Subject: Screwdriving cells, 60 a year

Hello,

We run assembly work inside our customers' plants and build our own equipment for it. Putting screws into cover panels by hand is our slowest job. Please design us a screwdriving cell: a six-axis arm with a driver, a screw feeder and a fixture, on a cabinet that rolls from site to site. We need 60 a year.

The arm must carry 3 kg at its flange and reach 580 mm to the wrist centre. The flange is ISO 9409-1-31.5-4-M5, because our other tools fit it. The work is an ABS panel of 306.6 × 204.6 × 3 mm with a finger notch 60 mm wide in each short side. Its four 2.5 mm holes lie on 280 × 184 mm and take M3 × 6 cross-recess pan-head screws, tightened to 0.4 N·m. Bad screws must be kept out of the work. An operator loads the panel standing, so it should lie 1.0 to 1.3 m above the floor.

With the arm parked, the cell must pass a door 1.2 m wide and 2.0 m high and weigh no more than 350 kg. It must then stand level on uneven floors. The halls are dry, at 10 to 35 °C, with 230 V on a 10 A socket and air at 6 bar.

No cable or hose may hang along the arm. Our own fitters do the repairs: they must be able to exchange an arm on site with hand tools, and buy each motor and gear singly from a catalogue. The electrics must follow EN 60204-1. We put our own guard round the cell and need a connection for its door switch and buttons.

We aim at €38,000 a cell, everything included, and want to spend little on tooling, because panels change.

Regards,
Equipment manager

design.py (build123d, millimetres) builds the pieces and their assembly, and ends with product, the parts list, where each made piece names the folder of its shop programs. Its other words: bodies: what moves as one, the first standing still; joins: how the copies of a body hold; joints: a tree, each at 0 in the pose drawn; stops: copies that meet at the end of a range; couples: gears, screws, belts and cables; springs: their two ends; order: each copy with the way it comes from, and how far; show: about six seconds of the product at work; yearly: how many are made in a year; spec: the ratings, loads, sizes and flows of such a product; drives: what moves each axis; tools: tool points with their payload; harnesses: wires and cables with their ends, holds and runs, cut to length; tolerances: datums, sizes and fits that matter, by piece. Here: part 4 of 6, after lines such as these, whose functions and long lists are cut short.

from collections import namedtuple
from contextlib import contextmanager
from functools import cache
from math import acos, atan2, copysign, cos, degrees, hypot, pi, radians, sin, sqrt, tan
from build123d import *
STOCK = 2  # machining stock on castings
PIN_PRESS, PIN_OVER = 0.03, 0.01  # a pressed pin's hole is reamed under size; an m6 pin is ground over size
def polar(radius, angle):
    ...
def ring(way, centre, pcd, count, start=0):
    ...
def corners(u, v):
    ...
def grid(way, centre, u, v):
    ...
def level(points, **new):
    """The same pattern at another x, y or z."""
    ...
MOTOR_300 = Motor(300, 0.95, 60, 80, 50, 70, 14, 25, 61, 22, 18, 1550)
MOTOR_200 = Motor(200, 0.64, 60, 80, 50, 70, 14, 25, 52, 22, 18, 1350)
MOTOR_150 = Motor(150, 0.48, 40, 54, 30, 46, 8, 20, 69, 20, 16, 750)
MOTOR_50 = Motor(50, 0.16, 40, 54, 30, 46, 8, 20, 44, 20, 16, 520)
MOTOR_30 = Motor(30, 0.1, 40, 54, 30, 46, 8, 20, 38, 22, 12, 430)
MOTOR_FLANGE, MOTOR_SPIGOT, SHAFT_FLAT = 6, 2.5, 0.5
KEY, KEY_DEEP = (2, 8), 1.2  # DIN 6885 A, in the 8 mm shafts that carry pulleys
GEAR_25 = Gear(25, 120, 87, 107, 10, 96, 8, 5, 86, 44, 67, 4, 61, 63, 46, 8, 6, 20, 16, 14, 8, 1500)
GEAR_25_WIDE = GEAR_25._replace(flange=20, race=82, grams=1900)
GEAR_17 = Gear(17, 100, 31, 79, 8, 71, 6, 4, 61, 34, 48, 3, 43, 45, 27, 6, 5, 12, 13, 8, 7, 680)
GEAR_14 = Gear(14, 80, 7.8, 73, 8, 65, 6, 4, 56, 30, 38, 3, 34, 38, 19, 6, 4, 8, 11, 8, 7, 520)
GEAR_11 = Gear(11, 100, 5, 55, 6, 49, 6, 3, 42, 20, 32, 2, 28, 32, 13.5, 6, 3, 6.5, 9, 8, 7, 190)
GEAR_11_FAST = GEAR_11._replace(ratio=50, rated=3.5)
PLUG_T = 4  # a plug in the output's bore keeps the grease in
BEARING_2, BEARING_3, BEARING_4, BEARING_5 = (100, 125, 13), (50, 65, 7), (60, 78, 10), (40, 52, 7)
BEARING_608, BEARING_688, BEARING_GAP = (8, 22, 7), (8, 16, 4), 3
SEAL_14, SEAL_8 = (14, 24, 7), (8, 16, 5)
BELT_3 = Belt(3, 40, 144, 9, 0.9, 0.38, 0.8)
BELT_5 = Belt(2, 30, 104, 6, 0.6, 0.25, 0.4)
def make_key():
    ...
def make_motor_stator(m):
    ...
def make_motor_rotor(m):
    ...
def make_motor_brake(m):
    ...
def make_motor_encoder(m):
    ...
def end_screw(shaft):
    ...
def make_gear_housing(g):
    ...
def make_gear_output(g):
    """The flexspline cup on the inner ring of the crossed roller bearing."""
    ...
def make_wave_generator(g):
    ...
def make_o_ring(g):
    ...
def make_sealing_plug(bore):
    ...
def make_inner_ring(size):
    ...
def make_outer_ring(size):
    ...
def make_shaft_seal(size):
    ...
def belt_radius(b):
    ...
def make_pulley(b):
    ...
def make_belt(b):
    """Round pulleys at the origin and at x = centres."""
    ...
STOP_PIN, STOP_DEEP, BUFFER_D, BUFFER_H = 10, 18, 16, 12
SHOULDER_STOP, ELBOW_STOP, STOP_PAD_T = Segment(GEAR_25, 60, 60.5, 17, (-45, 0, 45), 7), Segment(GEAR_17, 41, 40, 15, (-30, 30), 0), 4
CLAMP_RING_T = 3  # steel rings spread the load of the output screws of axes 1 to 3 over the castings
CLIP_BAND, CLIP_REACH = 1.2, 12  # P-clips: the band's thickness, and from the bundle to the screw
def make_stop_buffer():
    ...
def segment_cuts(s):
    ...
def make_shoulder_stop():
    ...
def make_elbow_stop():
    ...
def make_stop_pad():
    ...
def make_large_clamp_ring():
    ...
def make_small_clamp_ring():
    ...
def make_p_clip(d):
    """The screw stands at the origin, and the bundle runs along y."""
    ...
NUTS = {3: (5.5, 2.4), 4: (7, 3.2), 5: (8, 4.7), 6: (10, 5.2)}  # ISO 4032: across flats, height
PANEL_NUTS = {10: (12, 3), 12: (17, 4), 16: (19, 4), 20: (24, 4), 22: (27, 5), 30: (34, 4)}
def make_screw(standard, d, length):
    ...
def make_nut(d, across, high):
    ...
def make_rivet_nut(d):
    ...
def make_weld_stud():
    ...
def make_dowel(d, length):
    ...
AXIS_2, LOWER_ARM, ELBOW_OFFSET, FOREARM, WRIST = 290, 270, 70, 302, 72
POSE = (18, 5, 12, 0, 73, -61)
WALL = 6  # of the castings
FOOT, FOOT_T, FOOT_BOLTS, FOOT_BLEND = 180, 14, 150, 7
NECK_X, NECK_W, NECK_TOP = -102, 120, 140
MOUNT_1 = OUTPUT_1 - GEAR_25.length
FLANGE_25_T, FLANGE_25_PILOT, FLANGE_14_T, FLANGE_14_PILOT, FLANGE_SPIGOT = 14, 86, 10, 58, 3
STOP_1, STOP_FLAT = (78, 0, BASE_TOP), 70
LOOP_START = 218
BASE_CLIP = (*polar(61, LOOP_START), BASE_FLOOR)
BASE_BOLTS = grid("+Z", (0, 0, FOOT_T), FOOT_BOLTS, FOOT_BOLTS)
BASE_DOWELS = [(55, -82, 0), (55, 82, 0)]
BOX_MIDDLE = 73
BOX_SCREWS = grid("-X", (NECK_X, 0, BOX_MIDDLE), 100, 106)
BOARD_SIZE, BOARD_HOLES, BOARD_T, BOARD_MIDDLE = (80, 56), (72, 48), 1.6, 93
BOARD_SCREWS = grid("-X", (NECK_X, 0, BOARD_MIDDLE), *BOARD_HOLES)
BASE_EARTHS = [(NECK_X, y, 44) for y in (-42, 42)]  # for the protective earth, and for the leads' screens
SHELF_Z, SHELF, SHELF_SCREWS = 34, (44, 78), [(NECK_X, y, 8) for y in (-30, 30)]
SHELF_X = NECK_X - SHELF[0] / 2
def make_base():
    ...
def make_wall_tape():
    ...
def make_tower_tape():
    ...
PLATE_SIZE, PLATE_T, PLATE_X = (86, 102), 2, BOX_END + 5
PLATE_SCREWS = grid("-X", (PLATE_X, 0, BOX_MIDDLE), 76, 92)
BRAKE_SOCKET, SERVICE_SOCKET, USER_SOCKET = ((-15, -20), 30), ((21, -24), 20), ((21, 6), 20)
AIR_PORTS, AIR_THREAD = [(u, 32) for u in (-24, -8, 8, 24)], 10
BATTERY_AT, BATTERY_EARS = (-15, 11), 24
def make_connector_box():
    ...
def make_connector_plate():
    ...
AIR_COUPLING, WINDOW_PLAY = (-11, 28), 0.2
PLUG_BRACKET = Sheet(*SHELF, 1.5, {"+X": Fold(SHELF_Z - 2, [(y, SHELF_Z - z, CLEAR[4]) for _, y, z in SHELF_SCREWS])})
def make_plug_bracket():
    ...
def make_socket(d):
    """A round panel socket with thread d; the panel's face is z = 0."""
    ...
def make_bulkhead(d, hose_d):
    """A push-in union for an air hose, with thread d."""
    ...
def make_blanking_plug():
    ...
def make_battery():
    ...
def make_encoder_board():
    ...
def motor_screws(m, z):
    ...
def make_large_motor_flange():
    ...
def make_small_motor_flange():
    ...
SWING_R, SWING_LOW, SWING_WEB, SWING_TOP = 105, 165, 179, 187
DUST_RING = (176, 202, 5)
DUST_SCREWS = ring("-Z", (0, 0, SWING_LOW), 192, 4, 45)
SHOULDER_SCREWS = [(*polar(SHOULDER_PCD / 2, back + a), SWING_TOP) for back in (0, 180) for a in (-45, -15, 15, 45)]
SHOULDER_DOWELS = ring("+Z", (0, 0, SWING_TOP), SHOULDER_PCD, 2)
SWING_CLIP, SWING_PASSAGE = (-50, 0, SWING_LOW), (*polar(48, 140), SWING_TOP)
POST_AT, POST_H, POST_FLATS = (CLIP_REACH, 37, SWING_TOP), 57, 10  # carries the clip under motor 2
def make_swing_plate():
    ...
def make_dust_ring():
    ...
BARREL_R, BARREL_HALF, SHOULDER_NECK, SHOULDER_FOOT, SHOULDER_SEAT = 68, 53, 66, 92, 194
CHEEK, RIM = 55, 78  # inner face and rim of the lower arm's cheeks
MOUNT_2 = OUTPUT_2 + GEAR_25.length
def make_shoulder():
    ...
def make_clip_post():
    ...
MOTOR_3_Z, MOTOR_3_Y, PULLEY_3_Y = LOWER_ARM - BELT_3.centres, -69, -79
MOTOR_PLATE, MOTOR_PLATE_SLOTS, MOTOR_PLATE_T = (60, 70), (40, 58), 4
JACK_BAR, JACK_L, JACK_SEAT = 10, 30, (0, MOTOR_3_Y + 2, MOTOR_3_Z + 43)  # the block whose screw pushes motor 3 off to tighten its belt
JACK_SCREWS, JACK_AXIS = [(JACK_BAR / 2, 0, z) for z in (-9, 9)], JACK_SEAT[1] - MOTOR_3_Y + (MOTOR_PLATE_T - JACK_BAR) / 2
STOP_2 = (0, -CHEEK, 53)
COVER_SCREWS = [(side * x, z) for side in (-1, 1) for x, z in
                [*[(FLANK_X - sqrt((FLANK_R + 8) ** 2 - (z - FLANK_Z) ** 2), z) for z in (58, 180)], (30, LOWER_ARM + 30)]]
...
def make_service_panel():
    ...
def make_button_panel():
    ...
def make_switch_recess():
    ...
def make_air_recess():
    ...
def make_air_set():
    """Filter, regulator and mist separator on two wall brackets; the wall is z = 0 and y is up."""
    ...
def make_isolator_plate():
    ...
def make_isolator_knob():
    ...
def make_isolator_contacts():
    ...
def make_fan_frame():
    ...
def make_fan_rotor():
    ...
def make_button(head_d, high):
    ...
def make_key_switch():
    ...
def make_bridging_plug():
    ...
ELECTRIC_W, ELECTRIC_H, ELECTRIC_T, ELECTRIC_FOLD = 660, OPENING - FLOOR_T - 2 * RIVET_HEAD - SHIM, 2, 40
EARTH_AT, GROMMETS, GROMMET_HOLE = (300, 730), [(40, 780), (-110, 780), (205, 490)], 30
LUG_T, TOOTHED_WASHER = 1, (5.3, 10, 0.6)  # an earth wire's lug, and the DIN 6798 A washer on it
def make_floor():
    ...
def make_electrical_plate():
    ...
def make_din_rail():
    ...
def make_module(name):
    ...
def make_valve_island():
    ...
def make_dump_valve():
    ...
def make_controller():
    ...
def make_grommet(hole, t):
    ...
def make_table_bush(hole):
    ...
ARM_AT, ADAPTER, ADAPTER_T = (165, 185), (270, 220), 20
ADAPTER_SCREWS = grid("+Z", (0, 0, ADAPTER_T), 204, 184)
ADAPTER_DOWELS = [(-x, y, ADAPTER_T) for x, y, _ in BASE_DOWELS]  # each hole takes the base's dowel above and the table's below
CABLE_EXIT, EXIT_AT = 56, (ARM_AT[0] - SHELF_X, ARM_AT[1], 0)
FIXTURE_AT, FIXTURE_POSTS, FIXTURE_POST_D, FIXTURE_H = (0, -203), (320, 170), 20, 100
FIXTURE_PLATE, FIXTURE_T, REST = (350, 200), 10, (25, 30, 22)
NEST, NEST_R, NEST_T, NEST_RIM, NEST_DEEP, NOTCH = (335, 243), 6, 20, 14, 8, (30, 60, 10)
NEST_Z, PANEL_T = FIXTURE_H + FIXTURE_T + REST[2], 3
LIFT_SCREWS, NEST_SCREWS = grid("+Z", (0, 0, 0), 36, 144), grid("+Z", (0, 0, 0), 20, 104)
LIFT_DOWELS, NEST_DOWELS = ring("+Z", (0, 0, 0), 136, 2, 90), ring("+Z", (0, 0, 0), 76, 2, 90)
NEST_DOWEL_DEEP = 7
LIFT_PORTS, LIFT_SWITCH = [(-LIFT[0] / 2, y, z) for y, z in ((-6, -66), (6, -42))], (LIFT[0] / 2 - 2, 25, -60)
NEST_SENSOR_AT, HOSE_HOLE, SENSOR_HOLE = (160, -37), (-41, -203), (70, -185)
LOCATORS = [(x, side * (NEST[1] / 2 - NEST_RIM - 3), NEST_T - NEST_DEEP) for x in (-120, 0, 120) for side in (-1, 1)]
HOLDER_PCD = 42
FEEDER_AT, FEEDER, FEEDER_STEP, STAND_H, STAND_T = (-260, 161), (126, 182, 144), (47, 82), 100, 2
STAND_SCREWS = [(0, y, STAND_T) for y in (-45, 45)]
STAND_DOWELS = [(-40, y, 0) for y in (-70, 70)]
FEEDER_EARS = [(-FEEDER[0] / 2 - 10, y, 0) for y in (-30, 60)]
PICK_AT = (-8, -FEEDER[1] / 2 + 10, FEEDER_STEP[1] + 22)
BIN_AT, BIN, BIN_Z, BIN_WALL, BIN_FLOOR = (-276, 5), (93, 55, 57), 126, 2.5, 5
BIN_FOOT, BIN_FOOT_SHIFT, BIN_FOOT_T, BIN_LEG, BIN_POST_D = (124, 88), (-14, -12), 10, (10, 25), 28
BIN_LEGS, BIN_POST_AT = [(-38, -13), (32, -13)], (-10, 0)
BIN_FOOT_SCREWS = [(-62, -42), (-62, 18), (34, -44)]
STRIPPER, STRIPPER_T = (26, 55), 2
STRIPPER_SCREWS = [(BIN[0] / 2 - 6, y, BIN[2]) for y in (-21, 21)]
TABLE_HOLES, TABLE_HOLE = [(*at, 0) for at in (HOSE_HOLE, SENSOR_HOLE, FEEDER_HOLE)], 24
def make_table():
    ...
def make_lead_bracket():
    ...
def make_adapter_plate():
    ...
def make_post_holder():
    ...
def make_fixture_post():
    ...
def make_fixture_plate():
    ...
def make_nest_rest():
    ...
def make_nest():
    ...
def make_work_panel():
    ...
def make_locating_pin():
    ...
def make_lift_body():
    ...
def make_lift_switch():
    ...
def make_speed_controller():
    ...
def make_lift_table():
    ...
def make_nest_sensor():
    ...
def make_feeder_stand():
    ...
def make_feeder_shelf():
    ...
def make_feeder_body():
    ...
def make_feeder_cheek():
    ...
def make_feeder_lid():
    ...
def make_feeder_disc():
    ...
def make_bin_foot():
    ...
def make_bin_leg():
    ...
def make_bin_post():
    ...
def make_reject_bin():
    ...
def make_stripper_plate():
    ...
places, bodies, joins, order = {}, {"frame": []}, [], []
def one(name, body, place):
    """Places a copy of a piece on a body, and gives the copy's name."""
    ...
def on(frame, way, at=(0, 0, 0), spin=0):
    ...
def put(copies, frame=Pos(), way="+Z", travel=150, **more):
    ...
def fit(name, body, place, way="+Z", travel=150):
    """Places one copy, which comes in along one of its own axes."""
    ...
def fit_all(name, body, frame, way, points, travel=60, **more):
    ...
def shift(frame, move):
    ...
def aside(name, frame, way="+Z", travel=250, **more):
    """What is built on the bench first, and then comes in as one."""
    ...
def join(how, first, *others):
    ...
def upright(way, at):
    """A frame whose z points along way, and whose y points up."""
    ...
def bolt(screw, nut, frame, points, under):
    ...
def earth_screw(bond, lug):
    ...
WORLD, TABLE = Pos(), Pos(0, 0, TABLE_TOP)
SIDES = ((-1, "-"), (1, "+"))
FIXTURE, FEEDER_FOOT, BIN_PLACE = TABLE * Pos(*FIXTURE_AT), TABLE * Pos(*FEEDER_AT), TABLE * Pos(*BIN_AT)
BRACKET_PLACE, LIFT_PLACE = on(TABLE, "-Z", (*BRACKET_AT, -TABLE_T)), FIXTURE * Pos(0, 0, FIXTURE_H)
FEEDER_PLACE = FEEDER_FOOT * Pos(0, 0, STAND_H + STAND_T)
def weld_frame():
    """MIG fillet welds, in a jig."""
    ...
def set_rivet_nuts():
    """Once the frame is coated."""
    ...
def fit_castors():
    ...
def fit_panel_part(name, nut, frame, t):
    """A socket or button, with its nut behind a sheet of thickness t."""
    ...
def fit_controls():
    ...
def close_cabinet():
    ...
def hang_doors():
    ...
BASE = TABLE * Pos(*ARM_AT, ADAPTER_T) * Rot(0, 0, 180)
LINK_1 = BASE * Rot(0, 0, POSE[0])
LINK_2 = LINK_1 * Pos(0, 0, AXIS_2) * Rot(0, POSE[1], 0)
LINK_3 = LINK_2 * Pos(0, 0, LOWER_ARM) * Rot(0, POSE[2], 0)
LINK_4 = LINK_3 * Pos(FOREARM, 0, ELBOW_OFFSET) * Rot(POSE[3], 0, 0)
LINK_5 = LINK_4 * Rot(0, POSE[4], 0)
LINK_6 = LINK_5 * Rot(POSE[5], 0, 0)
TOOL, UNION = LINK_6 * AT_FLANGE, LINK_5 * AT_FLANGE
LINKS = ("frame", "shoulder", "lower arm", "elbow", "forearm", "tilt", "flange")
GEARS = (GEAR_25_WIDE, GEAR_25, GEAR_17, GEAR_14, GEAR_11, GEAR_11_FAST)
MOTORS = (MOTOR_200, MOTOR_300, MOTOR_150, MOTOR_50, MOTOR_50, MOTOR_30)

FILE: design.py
GEAR_PLACES = (on(BASE, "+Z", (0, 0, MOUNT_1), 180), on(LINK_1, "-Y", (0, MOUNT_2, AXIS_2), 180), on(LINK_2, "+Y", (0, -CHEEK, LOWER_ARM)),
               on(LINK_3, "+X", (MOUNT_4, 0, ELBOW_OFFSET)), on(LINK_4, "+Y", (0, MOUNT_5, 0)), on(LINK_5, "+X", (MOUNT_6, 0, 0), -90))
MOTOR_PLACES = (GEAR_PLACES[0] * Pos(0, 0, -FLANGE_25_T - FLANGE_SPIGOT), GEAR_PLACES[1] * Pos(0, 0, -FLANGE_25_T - FLANGE_SPIGOT),
                on(LINK_2, "-Y", (0, MOTOR_3_Y, MOTOR_3_Z), 90), GEAR_PLACES[3] * Pos(0, 0, -FLANGE_14_T - FLANGE_SPIGOT) * Rot(0, 0, 90),
                on(LINK_4, "-Y", (-BELT_5.centres, -FORK_HALF, 0)) * Rot(0, 0, 90), on(LINK_5, "+X", (MOTOR_6_X, 0, 0), -90))
FOREARM_PLACE = on(LINK_4, "+X", (OUTPUT_4 - FOREARM, 0, 0))
TRUNNION_PLACE = on(LINK_5, "+Y", (0, TILT_HALF, 0))
BOARD_PLACE = BASE * upright("-X", (NECK_X, 0, BOARD_MIDDLE))
PLATE_PLACE = BASE * upright("-X", (PLATE_X, 0, BOX_MIDDLE))
SHELF_PLACE = on(BASE, "-Z", (SHELF_X, 0, SHELF_Z))
SHELF_UNION = on(SHELF_PLACE, "-Z", (*AIR_COUPLING, 0))
axis_parts = [{} for _ in GEARS]  # the copies of each axis's motor and reducer
clips = {}  # each P-clip's copy, the frame of its bore, and the screw that closes it


def gear_name(g):
    return f"Reducer {g.size}x{g.ratio}" + " wide" * bool(g.race)


def motor_name(m):
    return f"Motor {m.watts} W"


def fit_motor(k):
    m, place = MOTORS[k], MOTOR_PLACES[k]
    parts = {part: one(f"{motor_name(m)} {part}", f"rotor {k + 1}" if part == "rotor" else LINKS[k], place)
             for part in ("stator", "rotor", "brake", "encoder")}
    axis_parts[k] |= parts
    put(list(parts.values()), place, "-Z")
    fit_all("Screw M4x10" if k in (2, 4) else "Screw M4x12", LINKS[k], place * Rot(0, 0, 90 * (k > 2)), "-Z", motor_screws(m, -MOTOR_FLANGE), 120)


def fit_gear(k, input_body):
    g, place = GEARS[k], GEAR_PLACES[k]
    parts = {"housing": one(f"{gear_name(g)} housing", LINKS[k], place),
             "O-ring": one(f"{gear_name(g)} O-ring", LINKS[k], place),
             "flexspline": one(f"{gear_name(g)} flexspline", LINKS[k + 1], place * Rot(0, 0, (-POSE[k] if k == 1 else POSE[k]) + 90 * (k == 5))),
             "generator": one(f"{gear_name(g)} wave generator", input_body, place * Rot(0, 0, 90 * (k == 3)))}
    axis_parts[k] |= parts
    put(list(parts.values()), place)
    fit(f"Screw M{end_screw(g.shaft)}x8", input_body, place * Pos(0, 0, g.shaft_end + 2))
    join("press", fit(f"Sealing plug {g.bore}", LINKS[k + 1], place * Pos(0, 0, g.length - PLUG_T - 0.5)), parts["flexspline"])


def screw_gear(k, screw, spared=()):
    """The ring of screws through a reducer's flange, but for those at the spared angles."""
    g = GEARS[k]
    heads = [(*polar(g.pcd / 2, angle), g.flange) for angle in range(0, 360, 360 // g.count) if angle not in spared]
    fit_all(screw, LINKS[k], GEAR_PLACES[k], "+Z", heads, 130)


def fit_segment(k, name, s, angle, screw, long_screw):
    place = GEAR_PLACES[k] * Pos(0, 0, s.gear.flange) * Rot(0, 0, angle)
    screw_gear(k, screw, [(angle + step) % 360 for step in s.screws])
    segment = fit(name, LINKS[k], place)
    fit_all(long_screw, LINKS[k], place, "+Z", segment_cuts(s)[0].at)
    return segment, place


def screw_output(k, name, screw, face):
    g = GEARS[k]
    fit(name, LINKS[k + 1], face)
    fit_all(screw, LINKS[k + 1], face, "+Z", ring("+Z", (0, 0, CLAMP_RING_T), g.out_pcd, g.out_count), 110)


def fit_in_line_drive(k, flange, seal):
    place = GEAR_PLACES[k]
    with aside(f"drive {k + 1}", place):
        carrier = fit(flange, LINKS[k], place)
        join("press", fit(seal, LINKS[k], MOTOR_PLACES[k] * Pos(0, 0, 4.5)), carrier)
        fit_motor(k)
        fit_gear(k, f"rotor {k + 1}")


def fit_bearing(name, inner_body, outer_body, place, way="+Z"):
    return put([one(f"{name} inner ring", inner_body, place), one(f"{name} outer ring", outer_body, place)], place, way)


def fit_clip(key, d, body, frame, way, at, spin, hanging=False, **more):
    head = on(frame, way, at, spin) * Pos(0, 0, 2 * CLIP_BAND)
    place = head * (Rot(180, 0, 0) if hanging else Pos(0, 0, -2 * CLIP_BAND))
    clip = put(one(f"P-clip {d}", body, place), head, travel=170, **more)
    clips[key] = clip, place * Pos(-CLIP_REACH, 0, d / 2 + CLIP_BAND), fit("Screw M4x8" if hanging else "Screw M4x10", body, head, travel=170)


def fit_dowels(name, holder, body, frame, way, points):
    """m6 in H7, with retaining compound on the holder's side."""
    join("press", holder, *fit_all(name, body, frame, way, points))


def fit_stop(holder, body, place):
    """The pin is pressed in, and the cushion is stretched over it."""
    pin = fit("Stop pin", body, place * Pos(0, 0, -STOP_DEEP))
    join("press", pin, holder, fit("Stop buffer", body, place))


def fit_belt_drive(k, name, b, frame, plate_screws, pulley_y):
    plate = MOTOR_PLACES[k] * Rot(0, 0, -90 * (k == 4))
    with aside(f"motor {k + 1}", plate):
        fit("Motor plate", LINKS[k], plate)
        fit_motor(k)
    fit_all("Screw M4x12", LINKS[k], frame, "-Y", [(x, y - MOTOR_PLATE_T, z) for x, y, z in plate_screws])
    first = plate * Pos(0, 0, plate_screws[0][1] - pulley_y)
    second = first * Pos(b.centres, 0) * Rot(0, 0, -90 * (k == 2))
    for role, body, place, tip in (("driver", f"rotor {k + 1}", first * Rot(0, 0, 90 * (k == 4)), MOTORS[k].shaft_length - plate_screws[0][1] + pulley_y),
                                   ("driven", f"input {k + 1}", second, b.width + 2)):
        fit_all("Pulley key", body, place, "-X", [(KEY_DEEP - 4, 0, tip - 1 - KEY[1] / 2)], path=[shift(place, (-1.4, 0, 0)), shift(place, (0, 0, 30))])
        axis_parts[k][role] = fit(f"{name} pulley", body, place)
        fit("Set screw M3x4", body, on(place, "+X", (4 - SHAFT_FLAT + 4, 0, b.width / 2 + 1)), travel=round(belt_radius(b)) + 2)
    # The belt is slipped over the flanges with the motor slid in, and is then tightened
    axis_parts[k]["belt"] = put(one(f"{name} belt", LINKS[k], first), in_place="wound")


def build_base():
    with aside("adapter plate", WORLD):
        fit("Adapter plate", "frame", TABLE * Pos(*ARM_AT))
        fit_dowels("Dowel 6x16", "Adapter plate-1", "frame", TABLE * Pos(*ARM_AT), "-Z", level(ADAPTER_DOWELS, z=7))
    fit_all("Screw M10x25", "frame", TABLE * Pos(*ARM_AT), "+Z", level(ADAPTER_SCREWS, z=ADAPTER_T - 11))
    fit_dowels("Dowel 6x16", "Adapter plate-1", "frame", BASE, "+Z", level(BASE_DOWELS, z=-9))
    with aside("base", BASE):
        fit("Base", "frame", BASE)
        for name in ("Tower tape", "Wall tape"):
            join("glue", put(one(name, "frame", BASE), in_place="wound"), "Base-1")
        fit_in_line_drive(0, "Large motor flange", "Shaft seal 14")
        screw_gear(0, "Screw M5x45")
        fit_stop("Base-1", "frame", BASE * Pos(*STOP_1))
        fit("Encoder board", "frame", BOARD_PLACE)
        fit_all("Screw M3x8", "frame", BASE, "-X", level(BOARD_SCREWS, x=NECK_X - BOARD_T))
        with aside("shelf", BASE, "-X"):
            fit("Plug bracket", "frame", SHELF_PLACE)
            fit_panel_part("Air union", f"Panel nut M{AIR_THREAD}", SHELF_UNION, PLUG_BRACKET.t)
        fit_all("Screw M4x10", "frame", BASE, "-X", level(SHELF_SCREWS, x=NECK_X - PLUG_BRACKET.t))
        for at, spin in zip(BASE_EARTHS, (90, -90)):
            earth_screw("arm", on(BASE, "-X", at, spin))
        fit_clip("base", 12, "frame", BASE, "+Z", BASE_CLIP, LOOP_START - 180, path=[shift(BASE, (*polar(-2, LOOP_START), 100)), [0, 0, 70]])
    fit_all("Screw M10x30", "frame", BASE, "+Z", level(BASE_BOLTS, z=FOOT_T - STOCK))


def build_shoulder():
    with aside("swing plate", LINK_1):
        fit("Swing plate", "shoulder", LINK_1)
        fit("Dust ring", "shoulder", LINK_1 * Pos(0, 0, SWING_LOW - DUST_RING[2]), "-Z")
        fit_all("Button screw M3x10", "shoulder", LINK_1, "-Z", level(DUST_SCREWS, z=SWING_LOW - DUST_RING[2]))
        fit_clip("swing", 12, "shoulder", LINK_1, "-Z", SWING_CLIP, 15)  # turned, so that the bundle leaves it the way its loop lies
        fit_dowels("Dowel 6x16", "Swing plate-1", "shoulder", LINK_1, "+Z", level(SHOULDER_DOWELS, z=SWING_WEB))
    screw_output(0, "Large clamp ring", "Screw M6x30", LINK_1 * Pos(0, 0, SWING_TOP))
    fit("Set screw M6x16", "shoulder", LINK_1 * Pos(*POST_AT) * Pos(0, 0, 8))
    fit("Clip post", "shoulder", LINK_1 * Pos(*POST_AT))
    fit_clip("post", 12, "shoulder", LINK_1, "+Z", (*POST_AT[:2], SWING_TOP + POST_H), 0)
    fit("Shoulder", "shoulder", LINK_1)
    fit_all("Screw M6x16", "shoulder", LINK_1, "+Z", level(SHOULDER_SCREWS, z=SHOULDER_SEAT), 20)
    fit_in_line_drive(1, "Large motor flange", "Shaft seal 14")
    fit_segment(1, "Shoulder stop", SHOULDER_STOP, 90, "Screw M5x35", "Screw M5x45")


def build_lower_arm():
    gear = GEAR_PLACES[2]
    with aside("lower arm", LINK_2, "-Y"):
        fit("Lower arm", "lower arm", LINK_2)
        inner_rings = []
        for z in (-11 - BEARING_608[2] - BEARING_GAP, -11):
            if inner_rings:
                fit("Bearing spacer", "lower arm", gear * Pos(0, 0, z - BEARING_GAP))
                fit("Pulley spacer", "input 3", gear * Pos(0, 0, z - BEARING_GAP))
            inner, outer = fit_bearing("Bearing 608", "input 3", "lower arm", gear * Pos(0, 0, z))
            join("press", outer, "Lower arm-1")
            inner_rings.append(inner)
        join("press", fit("Elbow input shaft", "input 3", gear), *inner_rings)
        fit_gear(2, "input 3")
        segment, place = fit_segment(2, "Elbow stop", ELBOW_STOP, -30, "Screw M4x16", "Screw M4x35")
        for side, _ in SIDES:
            join("glue", fit("Stop pad", "lower arm", place * Rot(0, 0, side * ELBOW_STOP.half) * Pos(0, side * STOP_PAD_T / 2)), segment)
        fit_stop("Lower arm-1", "lower arm", on(LINK_2, "+Y", STOP_2))
        fit("Pulley spacer", "input 3", gear * Pos(0, 0, CHEEK + PULLEY_3_Y), "-Z")
        fit_belt_drive(2, "Elbow", BELT_3, LINK_2, MOTOR_3_SCREWS, PULLEY_3_Y)
        jack = on(LINK_2, "-X", JACK_SEAT, 180) * Pos(JACK_BAR / 2, 0)
        with aside("belt jack", jack, "+X", 60):
            fit("Jack block", "lower arm", jack)
            fit("Set screw M4x20", "lower arm", on(jack, "+Y", (JACK_AXIS, MOTOR_3_Z + MOTOR_PLATE[0] / 2 + 20 - JACK_SEAT[2], 0)))
        fit_all("Screw M4x16", "lower arm", jack, "+X", JACK_SCREWS)
    screw_output(1, "Large clamp ring", "Screw M6x20", on(LINK_2, "-Y", (0, -RIM, 0)))
    fit("Elbow housing", "elbow", LINK_3, "+Y")
    screw_output(2, "Small clamp ring", "Screw M5x20", on(LINK_3, "+Y", (0, OUTPUT_3 + 9.5, 0)))
    with aside("arm support", LINK_2, "+Y"):
        fit("Arm support", "lower arm", LINK_2)
        for name, body, z in (("Shoulder bearing", "shoulder", 0), ("Elbow bearing", "elbow", LOWER_ARM)):
            _, outer = fit_bearing(name, body, "lower arm", on(LINK_2, "+Y", (0, CHEEK, z)), "-Z")
            join("press", outer, "Arm support-1")
        fit_dowels("Dowel 6x16", "Arm support-1", "lower arm", LINK_2, "-Y", level(SUPPORT_DOWELS, y=CHEEK + WALL + 1))
    fit_all("Screw M6x16", "lower arm", LINK_2, "+Y", level(SUPPORT_SCREWS, y=CHEEK + WALL - 1.5))
    fit_clip("low", 11, "lower arm", LINK_2, "+Y", SUPPORT_CLIPS[0], 0)


def build_forearm():
    fit_in_line_drive(3, "Small motor flange", "Shaft seal 8")
    screw_gear(3, "Screw M4x25")
    _, outer = fit_bearing("Forearm bearing", "forearm", "elbow", FOREARM_PLACE * Pos(0, 0, SHAFT_SEAT - BEARING_4[2]))
    join("press", outer, "Elbow housing-1")
    with aside("forearm shaft", FOREARM_PLACE):
        fit("Forearm shaft", "forearm", FOREARM_PLACE)
        fit_dowels("Dowel 5x12", "Forearm shaft-1", "forearm", FOREARM_PLACE, "+Z", [(-FORK_PCD / 2, 0, SHAFT_FACE - 6)])
    fit_all("Screw M4x14", "forearm", FOREARM_PLACE, "+Z", ring("+Z", (0, 0, SHAFT_FLOOR), GEAR_14.out_pcd, GEAR_14.out_count), 100)
    fit_clip("loop", 8, "elbow", LINK_3, "+Z", WINDOW_CLIP, 0, hanging=True)
    fit_clip("elbow", 8, "elbow", LINK_3, "+Z", ELBOW_CLIP, -90)
    fit_clip("high", 9, "lower arm", LINK_2, "+Y", SUPPORT_CLIPS[1], 0)
    fit("Wrist fork", "forearm", LINK_4, "+X")
    fit_all("Screw M5x20", "forearm", LINK_4, "+X", level(FORK_SCREWS, x=FORK_BACK + FORK_WALL), 220)
    join("press", "Wrist fork-1", *fit_all(f"Sealing plug {FORK_ACCESS}", "forearm", LINK_4, "+X", level(FORK_SCREWS, x=FORK_ROOT - FORK_PLUG_SUNK - PLUG_T), 130))


def build_wrist():
    gear = GEAR_PLACES[4]
    put(one("Tilt housing", "tilt", LINK_5), LINK_4, "+X")
    with aside("reducer 5", gear, "-Z"):
        fit("Input cap", "forearm", gear)
        inner_rings = []
        for z in (-10.5, -6.5):
            inner, outer = fit_bearing("Bearing 688", "input 5", "forearm", gear * Pos(0, 0, z))
            join("press", outer, "Input cap-1")
            inner_rings.append(inner)
        join("press", fit("Wrist input shaft", "input 5", gear), *inner_rings)
        fit_gear(4, "input 5")
    fit_all("Screw M3x20", "forearm", gear, "-Z", ring("+Z", (0, 0, -CAP_T), GEAR_11.pcd, GEAR_11.count))
    fit_all("Screw M3x10", "tilt", LINK_5, "+Y", ring("+Y", (0, OUTPUT_5 + 4.5, 0), GEAR_11.out_pcd, GEAR_11.out_count), 110)
    _, outer = fit_bearing("Wrist bearing", "tilt", "forearm", on(LINK_4, "+Y", (0, FORK_HALF - BEARING_5[2], 0)))
    join("press", outer, "Wrist fork-1")
    fit("Trunnion", "tilt", TRUNNION_PLACE)
    fit_all("Screw M3x20", "tilt", TRUNNION_PLACE, "+Z", level(TRUNNION_SCREWS, z=TRUNNION_L - 4))
    fit_belt_drive(4, "Wrist", BELT_5, LINK_4, MOTOR_5_SCREWS, PULLEY_5_Y)
    join("press", fit("Shaft seal 8", "tilt", MOTOR_PLACES[5] * Pos(0, 0, 4.5)), "Tilt housing-1")
    fit_motor(5)
    fit_gear(5, "rotor 6")
    fit_all("Screw M3x12", "tilt", GEAR_PLACES[5], "+Z", ring("+Z", (0, 0, GEAR_11.flange), GEAR_11.pcd, GEAR_11.count))
    flange = on(LINK_6, "+X", (WRIST - FLANGE_T, 0, 0))
    fit("Tool flange", "flange", flange)
    fit_all("Screw M3x10", "flange", flange, "+Z", ring("+Z", (0, 0, FLANGE_FLOOR), GEAR_11.out_pcd, GEAR_11.out_count))


def close_arm():
    with aside("feed-through", TOOL, "-Z", 150):
        put([one("Feed-through rotor", "flange", TOOL), one("Feed-through stator", "tilt", UNION)])
        # The pin comes off with the feed-through, and leaves the flange clear for other tools
        fit_dowels("Dowel 5x12", "Feed-through rotor-1", "flange", TOOL, "+Z", level([TOOL_DOWEL], z=-7))
        fit("Vacuum fitting", "tilt", UNION * Pos(*UNION_PORT))
    fit("Screw M3x25", "tilt", on(UNION, "-Z", (TILT_CORNER, TILT_CORNER, -4)))
    fit_clip("fork", 7, "forearm", LINK_4, "+Y", FORK_CLIP, 90)
    fit("Connector box", "frame", BASE, "-X")
    fit_all("Screw M4x16", "frame", BASE, "-X", level(BOX_SCREWS, x=NECK_X - 8), 110)
    join("press", "Connector box-1", *fit_all("Insert M3", "frame", BASE, "-X", PLATE_SCREWS))
    with aside("connector plate", PLATE_PLACE):
        fit("Connector plate", "frame", PLATE_PLACE)
        sockets = [("Brake release socket", *BRAKE_SOCKET), ("Signal socket", *SERVICE_SOCKET), ("Signal socket", *USER_SOCKET)]
        for name, at, d in sockets + [("Air union", at, AIR_THREAD) for at in AIR_PORTS]:
            part = fit_panel_part(name, f"Panel nut M{d}", PLATE_PLACE * Pos(*at, PLATE_T), PLATE_T)
            if name == "Air union":
                join("press", fit("Blanking plug", "frame", PLATE_PLACE * Pos(*at, PLATE_T + 7)), part)
        fit("Battery", "frame", on(PLATE_PLACE, "-Z", (*BATTERY_AT, 0)))
        fit_all("Screw M3x8", "frame", PLATE_PLACE, "+Z", ring("+Z", (*BATTERY_AT, PLATE_T), BATTERY_EARS, 2))
    fit_all("Screw M3x8", "frame", BASE, "-X", level(PLATE_SCREWS, x=PLATE_X - PLATE_T))
    for side, sign in SIDES:
        place = LINK_2 * side_plane(side * RIM).location
        fit("Arm cover", "lower arm", place)
        fit_all("Screw M4x12", "lower arm", place, "+Z", [(*p, COVER_SEAT) for p in COVER_SCREWS])
        place = on(LINK_4, sign + "Y", (0, side * FORK_HALF, 0))
        fit("Wrist cover", "forearm", place)
        fit_all("Screw M3x10", "forearm", place, "+Z", [(*p, WRIST_COVER_SEAT) for p in WRIST_COVER_SCREWS])
    fit("Elbow cover", "elbow", LINK_3)
    for side, sign in SIDES:
        fit_all("Button screw M3x10", "elbow", LINK_3, sign + "Y", [(x, side * ELBOW_HALF, z) for x, z in LUGS])
    fit("Tilt cover", "tilt", LINK_5, "-X")
    fit_all("Screw M3x20", "tilt", LINK_5, "-X", level(TILT_COVER_SCREWS, x=TILT_X[0] - TILT_WELL_SEAT))

def build_tool():
    spindle, guide = TOOL * Pos(DRIVER_X, 0), TOOL * Pos(*GUIDE_AT)
    with aside("driver head", TOOL, path=[shift(TOOL, (0, 0, -10)), shift(TOOL, (500, 0, 0))]):
        fit("Tool plate", "flange", TOOL)
        fit_dowels("Dowel 5x12", "Tool plate-1", "flange", TOOL, "+Z", level([TOOL_DOWEL], z=-UNION_L - 6))
        fit_dowels("Dowel 4x16", "Tool plate-1", "flange", TOOL, "+X", level(UPRIGHT_DOWELS, x=UPRIGHT_X - 8))
        fit_clip("tool", 5, "flange", TOOL, "+Z", TOOL_CLIP, 90)
        fit("Back plate", "flange", TOOL, "+X")
        fit_all("Screw M5x16", "flange", TOOL, "+X", level(UPRIGHT_SCREWS, x=UPRIGHT_X + 6))
        put([one("Slide rail", "flange", TOOL), one("Carriage", "driver", TOOL * Pos(0, 0, CLAMP_Z)),
             one("Carriage", "nozzle", TOOL * Pos(0, 0, -HOLDER_H / 2))], TOOL, "+X")
        heads = level(RAIL_SCREWS, x=RAIL_X + 3.5)
        for some, pushed in ((heads[:2], (CUSHION_TRAVEL, 35)), (heads[2:3], (CUSHION_TRAVEL, 0)), (heads[3:], (-24, 0))):
            fit_all("Screw M3x10", "flange", TOOL, "+X", some, path=[shift(TOOL, (60, 0, 0))],
                    aside={f"Carriage-{k + 1}": shift(TOOL, (0, 0, z)) for k, z in enumerate(pushed) if z})
        fit("Driver clamp", "driver", TOOL, "+X")
        fit_all("Screw M3x10", "driver", TOOL, "+X", carriage_screws(CLAMP_Z, CARRIAGE_X + 6.5))
        with aside("nozzle", TOOL, "+X"):
            fit("Nozzle holder", "nozzle", TOOL)
            fit("Bit bush", "nozzle", spindle * Pos(0, 0, -CUP_H))
            join("press", "Nozzle holder-1", fit("Bush cup", "nozzle", on(spindle, "-Z"), "-Z"),
                 fit("Nozzle", "nozzle", on(spindle, "-Z", (0, 0, NOZZLE_TOP))))
            join("glue", fit("Suction tube", "nozzle", spindle * Pos(0, 0, TIP_Z), "-Z"), "Nozzle-1")
            fit("Vacuum fitting", "nozzle", on(TOOL, "-Y", VACUUM_PORT))
        fit_all("Screw M3x16", "nozzle", TOOL, "+X", carriage_screws(-HOLDER_H / 2, CARRIAGE_X + 12.5))
        fit("Nozzle spring", "driver", guide, "+Y")
        fit("Guide rod", "driver", guide)
        fit("Set screw M4x4", "driver", on(TOOL, "+Y", (GUIDE_AT[0], CLAMP_HALF, CLAMP_Z - 7)))
        fit("Cushion spring", "driver", guide * Pos(0, 0, UPRIGHT_TOP - CUSHION_SPRING[4]))
        fit("Stop block", "flange", TOOL)
        fit_all("Screw M4x16", "flange", TOOL, "+Z", level(STOP_BLOCK_SCREWS, z=UPRIGHT_TOP + STOP_BLOCK_T))
        for cut in GUIDE_ROD_CUTS:
            fit("Washer M4", "driver", on(guide, cut.way, cut.at[0]))
            fit("Screw M4x8", "driver", on(guide, cut.way, cut.at[0]) * Pos(0, 0, 0.8))
        put([one("Driver body", "driver", TOOL), one("Driver chuck", "spindle", spindle)], TOOL, "+X")
        join("clamp", fit("Clamp cap", "driver", TOOL, "+X"), "Driver body-1")
        fit_all("Screw M5x20", "driver", TOOL, "+X", level(CLAMP_SCREWS, x=DRIVER_X + 9))
        join("magnet", fit("Driver bit", "spindle", spindle, "-Z", 180), "Driver chuck-1")
        fit("Height sensor", "flange", TOOL, "-Z")
        fit_all("Screw M4x12", "flange", TOOL, "-Z", level(SENSOR_SCREWS, z=TOOL_LOW - 4))
    fit_all("Screw M5x40", "flange", TOOL, "-Z", ring("+Z", (0, 0, TOOL_LOW + 2.5), FLANGE_PCD, 4, 45))


def build_fixture():
    for post in corners(*FIXTURE_POSTS):
        place = FIXTURE * Pos(*post) * Rot(0, 0, -45)
        fit("Fixture post", "frame", place)
        fit("Post holder", "frame", place)
        fit_all("Screw M5x16", "frame", place, "+Z", ring("+Z", (0, 0, 8), HOLDER_PCD, 2))
        fit("Set screw M4x4", "frame", on(place, "+Y", (0, FIXTURE_POST_D / 2 + 4, 28)), travel=12)
    plate, nest = LIFT_PLACE, FIXTURE * Pos(0, 0, NEST_Z)
    with aside("fixture plate", WORLD):
        fit("Fixture plate", "frame", plate)
        fit_dowels("Dowel 6x16", "Fixture plate-1", "frame", plate, "+Z", level(LIFT_DOWELS, z=-7))
        put([one("Lift body", "frame", plate), one("Lift table", "nest", plate), one("Lift switch", "frame", plate * Pos(*LIFT_SWITCH))], way="-Z")
        fit_all("Speed controller", "frame", plate, "-X", LIFT_PORTS)
        fit_all("Screw M8x20", "frame", plate, "+Z", level(LIFT_SCREWS, z=FIXTURE_T))
        fit("Nest sensor", "frame", plate * Pos(*NEST_SENSOR_AT), "-Z")
        fit("Panel nut M12", "frame", plate * Pos(*NEST_SENSOR_AT, FIXTURE_T))
    fit_all("Nest rest", "frame", plate, "+Z", grid("+Z", (0, 0, FIXTURE_T), *FIXTURE_POSTS))
    fit_all("Screw M8x35", "frame", nest, "+Z", grid("+Z", (0, 0, -9), *FIXTURE_POSTS))
    with aside("nest", WORLD):
        fit("Nest", "nest", nest)
        fit_dowels("Locating pin", "Nest-1", "nest", nest, "+Z", LOCATORS)
        fit_dowels("Dowel 5x12", "Nest-1", "nest", nest, "-Z", level(NEST_DOWELS, z=NEST_DOWEL_DEEP))
    fit_all("Screw M6x16", "nest", nest, "+Z", level(NEST_SCREWS, z=NEST_T - NEST_DEEP - 6.5))
    join("rests", fit("Work panel", "nest", nest * Pos(0, 0, NEST_T - NEST_DEEP)), "Nest-1")


def build_feeder():
    fit_dowels("Dowel 6x16", "Table-1", "frame", FEEDER_FOOT, "+Z", level(STAND_DOWELS, z=-9))
    with aside("feeder stand", WORLD):
        join("weld", fit("Feeder stand", "frame", FEEDER_FOOT), fit("Feeder shelf", "frame", FEEDER_FOOT * Pos(0, 0, STAND_H)))  # TIG
    fit_all("Button screw M5x12", "frame", FEEDER_FOOT, "+Z", STAND_SCREWS)
    put([one("Feeder body", "frame", FEEDER_PLACE), one("Feeder lid", "frame", FEEDER_PLACE),
         one("Feeder disc", "frame", FEEDER_PLACE * Pos(PICK_AT[0], PICK_AT[1] + 5, PICK_AT[2] - 6)),
         *[one("Feeder cheek", "frame", FEEDER_PLACE * Pos(x, 0)) for x in (-FEEDER[0] / 2, FEEDER[0] / 2 - 2)]])
    bolt("Button screw M5x12", "Nut M5", FEEDER_PLACE, level(FEEDER_EARS, z=3), -STAND_T)
    legs, top = [(*p, BIN_FOOT_T) for p in (*BIN_LEGS, BIN_POST_AT)], BIN_PLACE * Pos(0, 0, BIN_Z)
    with aside("bin stand", WORLD):
        fit("Bin foot", "frame", BIN_PLACE)
        fit_all("Bin leg", "frame", BIN_PLACE, "+Z", legs[:2])
        fit_all("Bin post", "frame", BIN_PLACE, "+Z", legs[2:])
        fit_all("Screw M5x16", "frame", BIN_PLACE, "-Z", level(legs, z=5.5))
    fit_all("Screw M5x20", "frame", BIN_PLACE, "+Z", [(*p, BIN_FOOT_T) for p in BIN_FOOT_SCREWS])
    for number, at in enumerate(BIN_LEGS, 1):
        fit_dowels("Dowel 5x12", f"Bin leg-{number}", "frame", top, "+Z", [(*at, -7)])
    with aside("reject bin", top, travel=80):
        fit("Reject bin", "bin", top)
        join("press", "Reject bin-1", *fit_all("Insert M3", "bin", top, "+Z", STRIPPER_SCREWS))
        fit("Stripper plate", "bin", top * Pos(0, 0, BIN[2]))
        fit_all("Screw M3x8", "bin", top, "+Z", level(STRIPPER_SCREWS, z=BIN[2] + STRIPPER_T))


for stage in (weld_frame, set_rivet_nuts, fit_castors, fit_controls, close_cabinet, build_fixture, build_feeder,
              build_base, build_shoulder, build_lower_arm, build_forearm, build_wrist, close_arm, build_tool, hang_doors):
    stage()


def copies(name, piece):
    return [place * piece for place in places[name]]


if __name__ == "__main__":
    assembly = Compound(children=[
        *copies("Frame post", make_frame_post()),  # Frame post
        *copies("Side rail", make_side_rail()),  # Side rail
        *copies("Door rail", make_door_rail()),  # Door rail
        *copies("Cross beam", make_cross_beam()),  # Cross beam
        *copies("Mullion", make_mullion()),  # Mullion
        *copies("Table tab", make_table_tab()),  # Table tab
        *copies("Castor pad", make_castor_pad()),  # Castor pad
        *copies("Earth weld stud", make_weld_stud()),  # Earth weld stud
        *copies("Earth nut", make_nut(5, *NUTS[5])),  # Earth nut
        *copies("Toothed washer", make_washer(*TOOTHED_WASHER)),  # Toothed washer
        *copies("Castor body", make_castor_body()),  # Castor body
        *copies("Castor wheel", make_castor_wheel()),  # Castor wheel
        *copies("Castor foot", make_castor_foot()),  # Castor foot
        *copies("Castor thumb wheel", make_castor_thumb_wheel()),  # Castor thumb wheel
        *copies("Floor", make_floor()),  # Floor
        *copies("Robot controller", make_controller()),  # Robot controller
        *copies("Electrical plate", make_electrical_plate()),  # Electrical plate
        *copies("DIN rail", make_din_rail()),  # DIN rail
        *copies("Valve island", make_valve_island()),  # Valve island
        *copies("Dump valve", make_dump_valve()),  # Dump valve
        *copies("Grommet", make_grommet(GROMMET_HOLE, ELECTRIC_T)),  # Grommet
        *copies("Earth stud", make_screw("ISO4762", 5, 20)),  # Earth stud
        *copies("Breaker", make_module("Breaker")),  # Breaker
        *copies("Earth terminals", make_module("Earth terminals")),  # Earth terminals
        *copies("Driver contactor", make_module("Driver contactor")),  # Driver contactor
        *copies("Power supply", make_module("Power supply")),  # Power supply
        *copies("Terminal block", make_module("Terminal block")),  # Terminal block
        *copies("Safety relay", make_module("Safety relay")),  # Safety relay
        *copies("Logic controller", make_module("Logic controller")),  # Logic controller
        *copies("Driver controller", make_module("Driver controller")),  # Driver controller
        *copies("Table", make_table()),  # Table
        *copies("Plug bracket", make_plug_bracket()),  # Plug bracket
        *copies("Shim", make_washer(5.5, 15, SHIM)),  # Shim
        *copies("Table bush", make_table_bush(TABLE_HOLE)),  # Table bush
        *copies("Lead bush", make_table_bush(CABLE_EXIT)),  # Lead bush
        *copies("Lead bracket", make_lead_bracket()),  # Lead bracket
        *copies("Earth screw", make_screw("ISO4762", 5, 12)),  # Earth screw
        *copies("Service panel", make_service_panel()),  # Service panel
        *copies("Switch recess", make_switch_recess()),  # Switch recess
        *copies("Air recess", make_air_recess()),  # Air recess
        *copies("Isolator plate", make_isolator_plate()),  # Isolator plate
        *copies("Isolator knob", make_isolator_knob()),  # Isolator knob
        *copies("Isolator contacts", make_isolator_contacts()),  # Isolator contacts
        *copies("Air inlet", make_bulkhead(16, 6)),  # Air inlet
        *copies("Signal socket", make_socket(20)),  # Signal socket
        *copies("Mains inlet", make_socket(30)),  # Mains inlet
        *copies("Air set", make_air_set()),  # Air set
        *copies("Fan frame", make_fan_frame()),  # Fan frame
        *copies("Fan rotor", make_fan_rotor()),  # Fan rotor
        *copies("Button panel", make_button_panel()),  # Button panel
        *copies("Emergency stop", make_button(40, 34)),  # Emergency stop
        *copies("Start button", make_button(24, 13)),  # Start button
        *copies("Reset button", make_button(24, 13)),  # Reset button
        *copies("Mode switch", make_key_switch()),  # Mode switch
        *copies("Fault lamp", make_button(26, 14)),  # Fault lamp
        *copies("Pendant socket", make_socket(PENDANT_THREAD)),  # Pendant socket
        *copies("Bridging plug", make_bridging_plug()),  # Bridging plug
        *copies("Post holder", make_post_holder()),  # Post holder
        *copies("Fixture post", make_fixture_post()),  # Fixture post
        *copies("Fixture plate", make_fixture_plate()),  # Fixture plate
        *copies("Lift body", make_lift_body()),  # Lift body
        *copies("Lift table", make_lift_table()),  # Lift table
        *copies("Lift switch", make_lift_switch()),  # Lift switch
        *copies("Speed controller", make_speed_controller()),  # Speed controller
        *copies("Nest sensor", make_nest_sensor()),  # Nest sensor
        *copies("Nest rest", make_nest_rest()),  # Nest rest
        *copies("Nest", make_nest()),  # Nest
        *copies("Locating pin", make_locating_pin()),  # Locating pin
        *copies("Work panel", make_work_panel()),  # Work panel
        *copies("Feeder stand", make_feeder_stand()),  # Feeder stand
        *copies("Feeder shelf", make_feeder_shelf()),  # Feeder shelf
        *copies("Feeder body", make_feeder_body()),  # Feeder body
        *copies("Feeder lid", make_feeder_lid()),  # Feeder lid
        *copies("Feeder disc", make_feeder_disc()),  # Feeder disc
        *copies("Feeder cheek", make_feeder_cheek()),  # Feeder cheek
        *copies("Bin foot", make_bin_foot()),  # Bin foot
        *copies("Bin leg", make_bin_leg()),  # Bin leg
        *copies("Bin post", make_bin_post()),  # Bin post
        *copies("Reject bin", make_reject_bin()),  # Reject bin
        *copies("Stripper plate", make_stripper_plate()),  # Stripper plate
        *copies("Adapter plate", make_adapter_plate()),  # Adapter plate
        *copies("Base", make_base()),  # Base
        *copies("Tower tape", make_tower_tape()),  # Tower tape
        *copies("Wall tape", make_wall_tape()),  # Wall tape
        *copies("Large motor flange", make_large_motor_flange()),  # Large motor flange
        *copies("Shaft seal 14", make_shaft_seal(SEAL_14)),  # Shaft seal 14
        *copies("Motor 200 W stator", make_motor_stator(MOTOR_200)),  # Motor 200 W stator
        *copies("Motor 200 W rotor", make_motor_rotor(MOTOR_200)),  # Motor 200 W rotor
        *copies("Motor 200 W brake", make_motor_brake(MOTOR_200)),  # Motor 200 W brake
        *copies("Motor 200 W encoder", make_motor_encoder(MOTOR_200)),  # Motor 200 W encoder
        *copies("Reducer 25x120 wide housing", make_gear_housing(GEAR_25_WIDE)),  # Reducer 25x120 wide housing
        *copies("Reducer 25x120 wide O-ring", make_o_ring(GEAR_25_WIDE)),  # Reducer 25x120 wide O-ring
        *copies("Reducer 25x120 wide flexspline", make_gear_output(GEAR_25_WIDE)),  # Reducer 25x120 wide flexspline
        *copies("Reducer 25x120 wide wave generator", make_wave_generator(GEAR_25_WIDE)),  # Reducer 25x120 wide wave generator
        *copies("Reducer 25x120 housing", make_gear_housing(GEAR_25)),  # Reducer 25x120 housing
        *copies("Reducer 25x120 O-ring", make_o_ring(GEAR_25)),  # Reducer 25x120 O-ring
        *copies("Reducer 25x120 flexspline", make_gear_output(GEAR_25)),  # Reducer 25x120 flexspline
        *copies("Reducer 25x120 wave generator", make_wave_generator(GEAR_25)),  # Reducer 25x120 wave generator
        *copies("Sealing plug 20", make_sealing_plug(20)),  # Sealing plug 20
        *copies("Stop buffer", make_stop_buffer()),  # Stop buffer
        *copies("Stop pin", make_dowel(STOP_PIN + PIN_OVER, STOP_DEEP + BUFFER_H)),  # Stop pin
        *copies("Large clamp ring", make_large_clamp_ring()),  # Large clamp ring
        *copies("Swing plate", make_swing_plate()),  # Swing plate
        *copies("Dust ring", make_dust_ring()),  # Dust ring
        *copies("Clip post", make_clip_post()),  # Clip post
        *copies("Shoulder", make_shoulder()),  # Shoulder
        *copies("Shoulder stop", make_shoulder_stop()),  # Shoulder stop
        *copies("Motor 300 W stator", make_motor_stator(MOTOR_300)),  # Motor 300 W stator
        *copies("Motor 300 W rotor", make_motor_rotor(MOTOR_300)),  # Motor 300 W rotor
        *copies("Motor 300 W brake", make_motor_brake(MOTOR_300)),  # Motor 300 W brake
        *copies("Motor 300 W encoder", make_motor_encoder(MOTOR_300)),  # Motor 300 W encoder
        *copies("Lower arm", make_lower_arm()),  # Lower arm
        *copies("Bearing 608 inner ring", make_inner_ring(BEARING_608)),  # Bearing 608 inner ring
        *copies("Bearing 608 outer ring", make_outer_ring(BEARING_608)),  # Bearing 608 outer ring
        *copies("Bearing spacer", make_washer(18, BEARING_608[1] - 0.1, BEARING_GAP)),  # Bearing spacer
        *copies("Elbow input shaft", make_elbow_input_shaft()),  # Elbow input shaft
        *copies("Reducer 17x100 housing", make_gear_housing(GEAR_17)),  # Reducer 17x100 housing
        *copies("Reducer 17x100 O-ring", make_o_ring(GEAR_17)),  # Reducer 17x100 O-ring
        *copies("Reducer 17x100 flexspline", make_gear_output(GEAR_17)),  # Reducer 17x100 flexspline
        *copies("Reducer 17x100 wave generator", make_wave_generator(GEAR_17)),  # Reducer 17x100 wave generator
        *copies("Sealing plug 12", make_sealing_plug(12)),  # Sealing plug 12
        *copies("Elbow stop", make_elbow_stop()),  # Elbow stop
        *copies("Stop pad", make_stop_pad()),  # Stop pad
        *copies("Small clamp ring", make_small_clamp_ring()),  # Small clamp ring
        *copies("Pulley key", make_key()),  # Pulley key
        *copies("Pulley spacer", make_washer(8.1, 11, BEARING_GAP)),  # Pulley spacer
        *copies("Motor plate", make_motor_plate()),  # Motor plate
        *copies("Jack block", make_jack_block()),  # Jack block
        *copies("Motor 150 W stator", make_motor_stator(MOTOR_150)),  # Motor 150 W stator
        *copies("Motor 150 W rotor", make_motor_rotor(MOTOR_150)),  # Motor 150 W rotor
        *copies("Motor 150 W brake", make_motor_brake(MOTOR_150)),  # Motor 150 W brake
        *copies("Motor 150 W encoder", make_motor_encoder(MOTOR_150)),  # Motor 150 W encoder
        *copies("Elbow pulley", make_pulley(BELT_3)),  # Elbow pulley
        *copies("Elbow belt", make_belt(BELT_3)),  # Elbow belt
        *copies("Elbow housing", make_elbow_housing()),  # Elbow housing
        *copies("Arm support", make_arm_support()),  # Arm support
        *copies("Shoulder bearing inner ring", make_inner_ring(BEARING_2)),  # Shoulder bearing inner ring
        *copies("Shoulder bearing outer ring", make_outer_ring(BEARING_2)),  # Shoulder bearing outer ring
        *copies("Elbow bearing inner ring", make_inner_ring(BEARING_3)),  # Elbow bearing inner ring
        *copies("Elbow bearing outer ring", make_outer_ring(BEARING_3)),  # Elbow bearing outer ring
        *copies("Small motor flange", make_small_motor_flange()),  # Small motor flange
        *copies("Shaft seal 8", make_shaft_seal(SEAL_8)),  # Shaft seal 8
        *copies("Motor 50 W stator", make_motor_stator(MOTOR_50)),  # Motor 50 W stator
        *copies("Motor 50 W rotor", make_motor_rotor(MOTOR_50)),  # Motor 50 W rotor
        *copies("Motor 50 W brake", make_motor_brake(MOTOR_50)),  # Motor 50 W brake
        *copies("Motor 50 W encoder", make_motor_encoder(MOTOR_50)),  # Motor 50 W encoder
        *copies("Reducer 14x80 housing", make_gear_housing(GEAR_14)),  # Reducer 14x80 housing
        *copies("Reducer 14x80 O-ring", make_o_ring(GEAR_14)),  # Reducer 14x80 O-ring
        *copies("Reducer 14x80 flexspline", make_gear_output(GEAR_14)),  # Reducer 14x80 flexspline
        *copies("Reducer 14x80 wave generator", make_wave_generator(GEAR_14)),  # Reducer 14x80 wave generator
        *copies("Sealing plug 8", make_sealing_plug(8)),  # Sealing plug 8
        *copies("Forearm shaft", make_forearm_shaft()),  # Forearm shaft
        *copies("Forearm bearing inner ring", make_inner_ring(BEARING_4)),  # Forearm bearing inner ring
        *copies("Forearm bearing outer ring", make_outer_ring(BEARING_4)),  # Forearm bearing outer ring
        *copies("Wrist fork", make_wrist_fork()),  # Wrist fork
        *copies("Sealing plug 10", make_sealing_plug(FORK_ACCESS)),  # Sealing plug 10
        *copies("Tilt housing", make_tilt_housing()),  # Tilt housing
        *copies("Input cap", make_input_cap()),  # Input cap
        *copies("Bearing 688 inner ring", make_inner_ring(BEARING_688)),  # Bearing 688 inner ring
        *copies("Bearing 688 outer ring", make_outer_ring(BEARING_688)),  # Bearing 688 outer ring
        *copies("Wrist input shaft", make_wrist_input_shaft()),  # Wrist input shaft
        *copies("Reducer 11x100 housing", make_gear_housing(GEAR_11)),  # Reducer 11x100 housing
        *copies("Reducer 11x100 O-ring", make_o_ring(GEAR_11)),  # Reducer 11x100 O-ring
        *copies("Reducer 11x100 flexspline", make_gear_output(GEAR_11)),  # Reducer 11x100 flexspline
        *copies("Reducer 11x100 wave generator", make_wave_generator(GEAR_11)),  # Reducer 11x100 wave generator
        *copies("Sealing plug 6.5", make_sealing_plug(6.5)),  # Sealing plug 6.5
        *copies("Wrist bearing inner ring", make_inner_ring(BEARING_5)),  # Wrist bearing inner ring
        *copies("Wrist bearing outer ring", make_outer_ring(BEARING_5)),  # Wrist bearing outer ring
        *copies("Trunnion", make_trunnion()),  # Trunnion
        *copies("Wrist pulley", make_pulley(BELT_5)),  # Wrist pulley
        *copies("Wrist belt", make_belt(BELT_5)),  # Wrist belt
        *copies("Motor 30 W stator", make_motor_stator(MOTOR_30)),  # Motor 30 W stator
        *copies("Motor 30 W rotor", make_motor_rotor(MOTOR_30)),  # Motor 30 W rotor
        *copies("Motor 30 W brake", make_motor_brake(MOTOR_30)),  # Motor 30 W brake
        *copies("Motor 30 W encoder", make_motor_encoder(MOTOR_30)),  # Motor 30 W encoder
        *copies("Reducer 11x50 housing", make_gear_housing(GEAR_11_FAST)),  # Reducer 11x50 housing
        *copies("Reducer 11x50 O-ring", make_o_ring(GEAR_11_FAST)),  # Reducer 11x50 O-ring
        *copies("Reducer 11x50 flexspline", make_gear_output(GEAR_11_FAST)),  # Reducer 11x50 flexspline
        *copies("Reducer 11x50 wave generator", make_wave_generator(GEAR_11_FAST)),  # Reducer 11x50 wave generator
        *copies("Tool flange", make_tool_flange()),  # Tool flange
        *copies("Encoder board", make_encoder_board()),  # Encoder board
        *copies("Feed-through rotor", make_union_rotor()),  # Feed-through rotor
        *copies("Feed-through stator", make_union_stator()),  # Feed-through stator
        *copies("Connector box", make_connector_box()),  # Connector box
        *copies("Connector plate", make_connector_plate()),  # Connector plate
        *copies("Brake release socket", make_socket(30)),  # Brake release socket
        *copies("Air union", make_bulkhead(AIR_THREAD, 3)),  # Air union
        *copies("Blanking plug", make_blanking_plug()),  # Blanking plug
        *copies("Battery", make_battery()),  # Battery
        *copies("Arm cover", make_arm_cover()),  # Arm cover
        *copies("Wrist cover", make_wrist_cover()),  # Wrist cover
        *copies("Elbow cover", make_elbow_cover()),  # Elbow cover
        *copies("Tilt cover", make_tilt_cover()),  # Tilt cover
        *copies("Tool plate", make_tool_plate()),  # Tool plate
        *copies("Back plate", make_back_plate()),  # Back plate
        *copies("Slide rail", make_slide_rail()),  # Slide rail
        *copies("Carriage", make_carriage()),  # Carriage
        *copies("Driver clamp", make_driver_clamp()),  # Driver clamp
        *copies("Nozzle holder", make_nozzle_holder()),  # Nozzle holder
        *copies("Bit bush", make_bit_bush()),  # Bit bush
        *copies("Bush cup", make_bush_cup()),  # Bush cup
        *copies("Nozzle", make_nozzle()),  # Nozzle
        *copies("Suction tube", make_suction_tube()),  # Suction tube
        *copies("Vacuum fitting", make_push_in_fitting()),  # Vacuum fitting
        *copies("Nozzle spring", make_nozzle_spring()),  # Nozzle spring
        *copies("Guide rod", make_guide_rod()),  # Guide rod
        *copies("Cushion spring", make_cushion_spring()),  # Cushion spring
        *copies("Stop block", make_stop_block()),  # Stop block
        *copies("Driver body", make_driver_body()),  # Driver body
        *copies("Driver chuck", make_driver_chuck()),  # Driver chuck
        *copies("Clamp cap", make_clamp_cap()),  # Clamp cap
        *copies("Driver bit", make_driver_bit()),  # Driver bit
        *copies("Height sensor", make_height_sensor()),  # Height sensor
        *copies("Magnetic catch", make_magnetic_catch()),  # Magnetic catch
        *copies("Door", make_door()),  # Door
        *copies("Door pull", make_door_pull()),  # Door pull
        *copies("Lock spindle", make_lock_spindle()),  # Lock spindle
        *copies("Lock cam", make_lock_cam()),  # Lock cam
        *copies("Pull stirrup", make_pull_stirrup()),  # Pull stirrup
        *copies("Pivot bush", make_pivot_bush()),  # Pivot bush
        *copies("Label door", make_label_door()),  # Label door
        *copies("Button screw M3x10", make_screw("ISO7380", 3, 10)),  # Button screw M3x10
        *copies("Button screw M4x35", make_screw("ISO7380", 4, 35)),  # Button screw M4x35
        *copies("Button screw M5x12", make_screw("ISO7380", 5, 12)),  # Button screw M5x12
        *copies("Button screw M5x16", make_screw("ISO7380", 5, 16)),  # Button screw M5x16
        *copies("Button screw M5x20", make_screw("ISO7380", 5, 20)),  # Button screw M5x20
        *copies("Button screw M6x12", make_screw("ISO7380", 6, 12)),  # Button screw M6x12
        *copies("Dowel 4x16", make_dowel(4, 16)),  # Dowel 4x16
        *copies("Dowel 5x12", make_dowel(5, 12)),  # Dowel 5x12
        *copies("Dowel 6x16", make_dowel(6, 16)),  # Dowel 6x16
        *copies("Insert M3", make_insert()),  # Insert M3
        *copies("Nut M4", make_nut(4, *NUTS[4])),  # Nut M4
        *copies("Nut M5", make_nut(5, *NUTS[5])),  # Nut M5
        *copies("Nut M6", make_nut(6, *NUTS[6])),  # Nut M6
        *copies("Panel nut M10", make_nut(10, *PANEL_NUTS[10])),  # Panel nut M10
        *copies("Panel nut M12", make_nut(12, *PANEL_NUTS[12])),  # Panel nut M12
        *copies("Panel nut M16", make_nut(16, *PANEL_NUTS[16])),  # Panel nut M16
        *copies("Panel nut M20", make_nut(20, *PANEL_NUTS[20])),  # Panel nut M20
        *copies("Panel nut M22", make_nut(22, *PANEL_NUTS[22])),  # Panel nut M22
        *copies("Panel nut M30", make_nut(30, *PANEL_NUTS[30])),  # Panel nut M30
        *copies("Rivet nut M4", make_rivet_nut(4)),  # Rivet nut M4
        *copies("Rivet nut M5", make_rivet_nut(5)),  # Rivet nut M5
        *copies("Screw M3x8", make_screw("ISO4762", 3, 8)),  # Screw M3x8
        *copies("Screw M3x10", make_screw("ISO4762", 3, 10)),  # Screw M3x10
        *copies("Screw M3x12", make_screw("ISO4762", 3, 12)),  # Screw M3x12
        *copies("Screw M3x16", make_screw("ISO4762", 3, 16)),  # Screw M3x16
        *copies("Screw M3x20", make_screw("ISO4762", 3, 20)),  # Screw M3x20
        *copies("Screw M3x25", make_screw("ISO4762", 3, 25)),  # Screw M3x25
        *copies("Screw M4x8", make_screw("ISO4762", 4, 8)),  # Screw M4x8
        *copies("Screw M4x10", make_screw("ISO4762", 4, 10)),  # Screw M4x10
        *copies("Screw M4x12", make_screw("ISO4762", 4, 12)),  # Screw M4x12
        *copies("Screw M4x14", make_screw("ISO4762", 4, 14)),  # Screw M4x14
        *copies("Screw M4x16", make_screw("ISO4762", 4, 16)),  # Screw M4x16
        *copies("Screw M4x25", make_screw("ISO4762", 4, 25)),  # Screw M4x25
        *copies("Screw M4x35", make_screw("ISO4762", 4, 35)),  # Screw M4x35
        *copies("Screw M5x16", make_screw("ISO4762", 5, 16)),  # Screw M5x16
        *copies("Screw M5x20", make_screw("ISO4762", 5, 20)),  # Screw M5x20
        *copies("Screw M5x35", make_screw("ISO4762", 5, 35)),  # Screw M5x35
        *copies("Screw M5x40", make_screw("ISO4762", 5, 40)),  # Screw M5x40
        *copies("Screw M5x45", make_screw("ISO4762", 5, 45)),  # Screw M5x45
        *copies("Screw M6x16", make_screw("ISO4762", 6, 16)),  # Screw M6x16
        *copies("Screw M6x20", make_screw("ISO4762", 6, 20)),  # Screw M6x20
        *copies("Screw M6x30", make_screw("ISO4762", 6, 30)),  # Screw M6x30
        *copies("Screw M8x16", make_screw("ISO4762", 8, 16)),  # Screw M8x16
        *copies("Screw M8x20", make_screw("ISO4762", 8, 20)),  # Screw M8x20
        *copies("Screw M8x35", make_screw("ISO4762", 8, 35)),  # Screw M8x35
        *copies("Screw M10x25", make_screw("ISO4762", 10, 25)),  # Screw M10x25
        *copies("Screw M10x30", make_screw("ISO4762", 10, 30)),  # Screw M10x30
        *copies("Set screw M3x4", make_screw("ISO4026", 3, 4)),  # Set screw M3x4
        *copies("Set screw M4x4", make_screw("ISO4026", 4, 4)),  # Set screw M4x4
        *copies("Set screw M4x20", make_screw("ISO4026", 4, 20)),  # Set screw M4x20
        *copies("Set screw M6x16", make_screw("ISO4026", 6, 16)),  # Set screw M6x16
        *copies("Washer M4", make_washer(4.3, 9, 0.8)),  # Washer M4
        *copies("P-clip 5", make_p_clip(5)),  # P-clip 5
        *copies("P-clip 7", make_p_clip(7)),  # P-clip 7
        *copies("P-clip 8", make_p_clip(8)),  # P-clip 8
        *copies("P-clip 9", make_p_clip(9)),  # P-clip 9
        *copies("P-clip 11", make_p_clip(11)),  # P-clip 11
        *copies("P-clip 12", make_p_clip(12)),  # P-clip 12
    ])

# ---------------------------------------------------------------------------------------------- pieces

ORANGE, PALE, DARK, LILAC = "#c4720c paint", "#f2f0f4 paint", "#585858 paint", "#dcc0e4 paint"
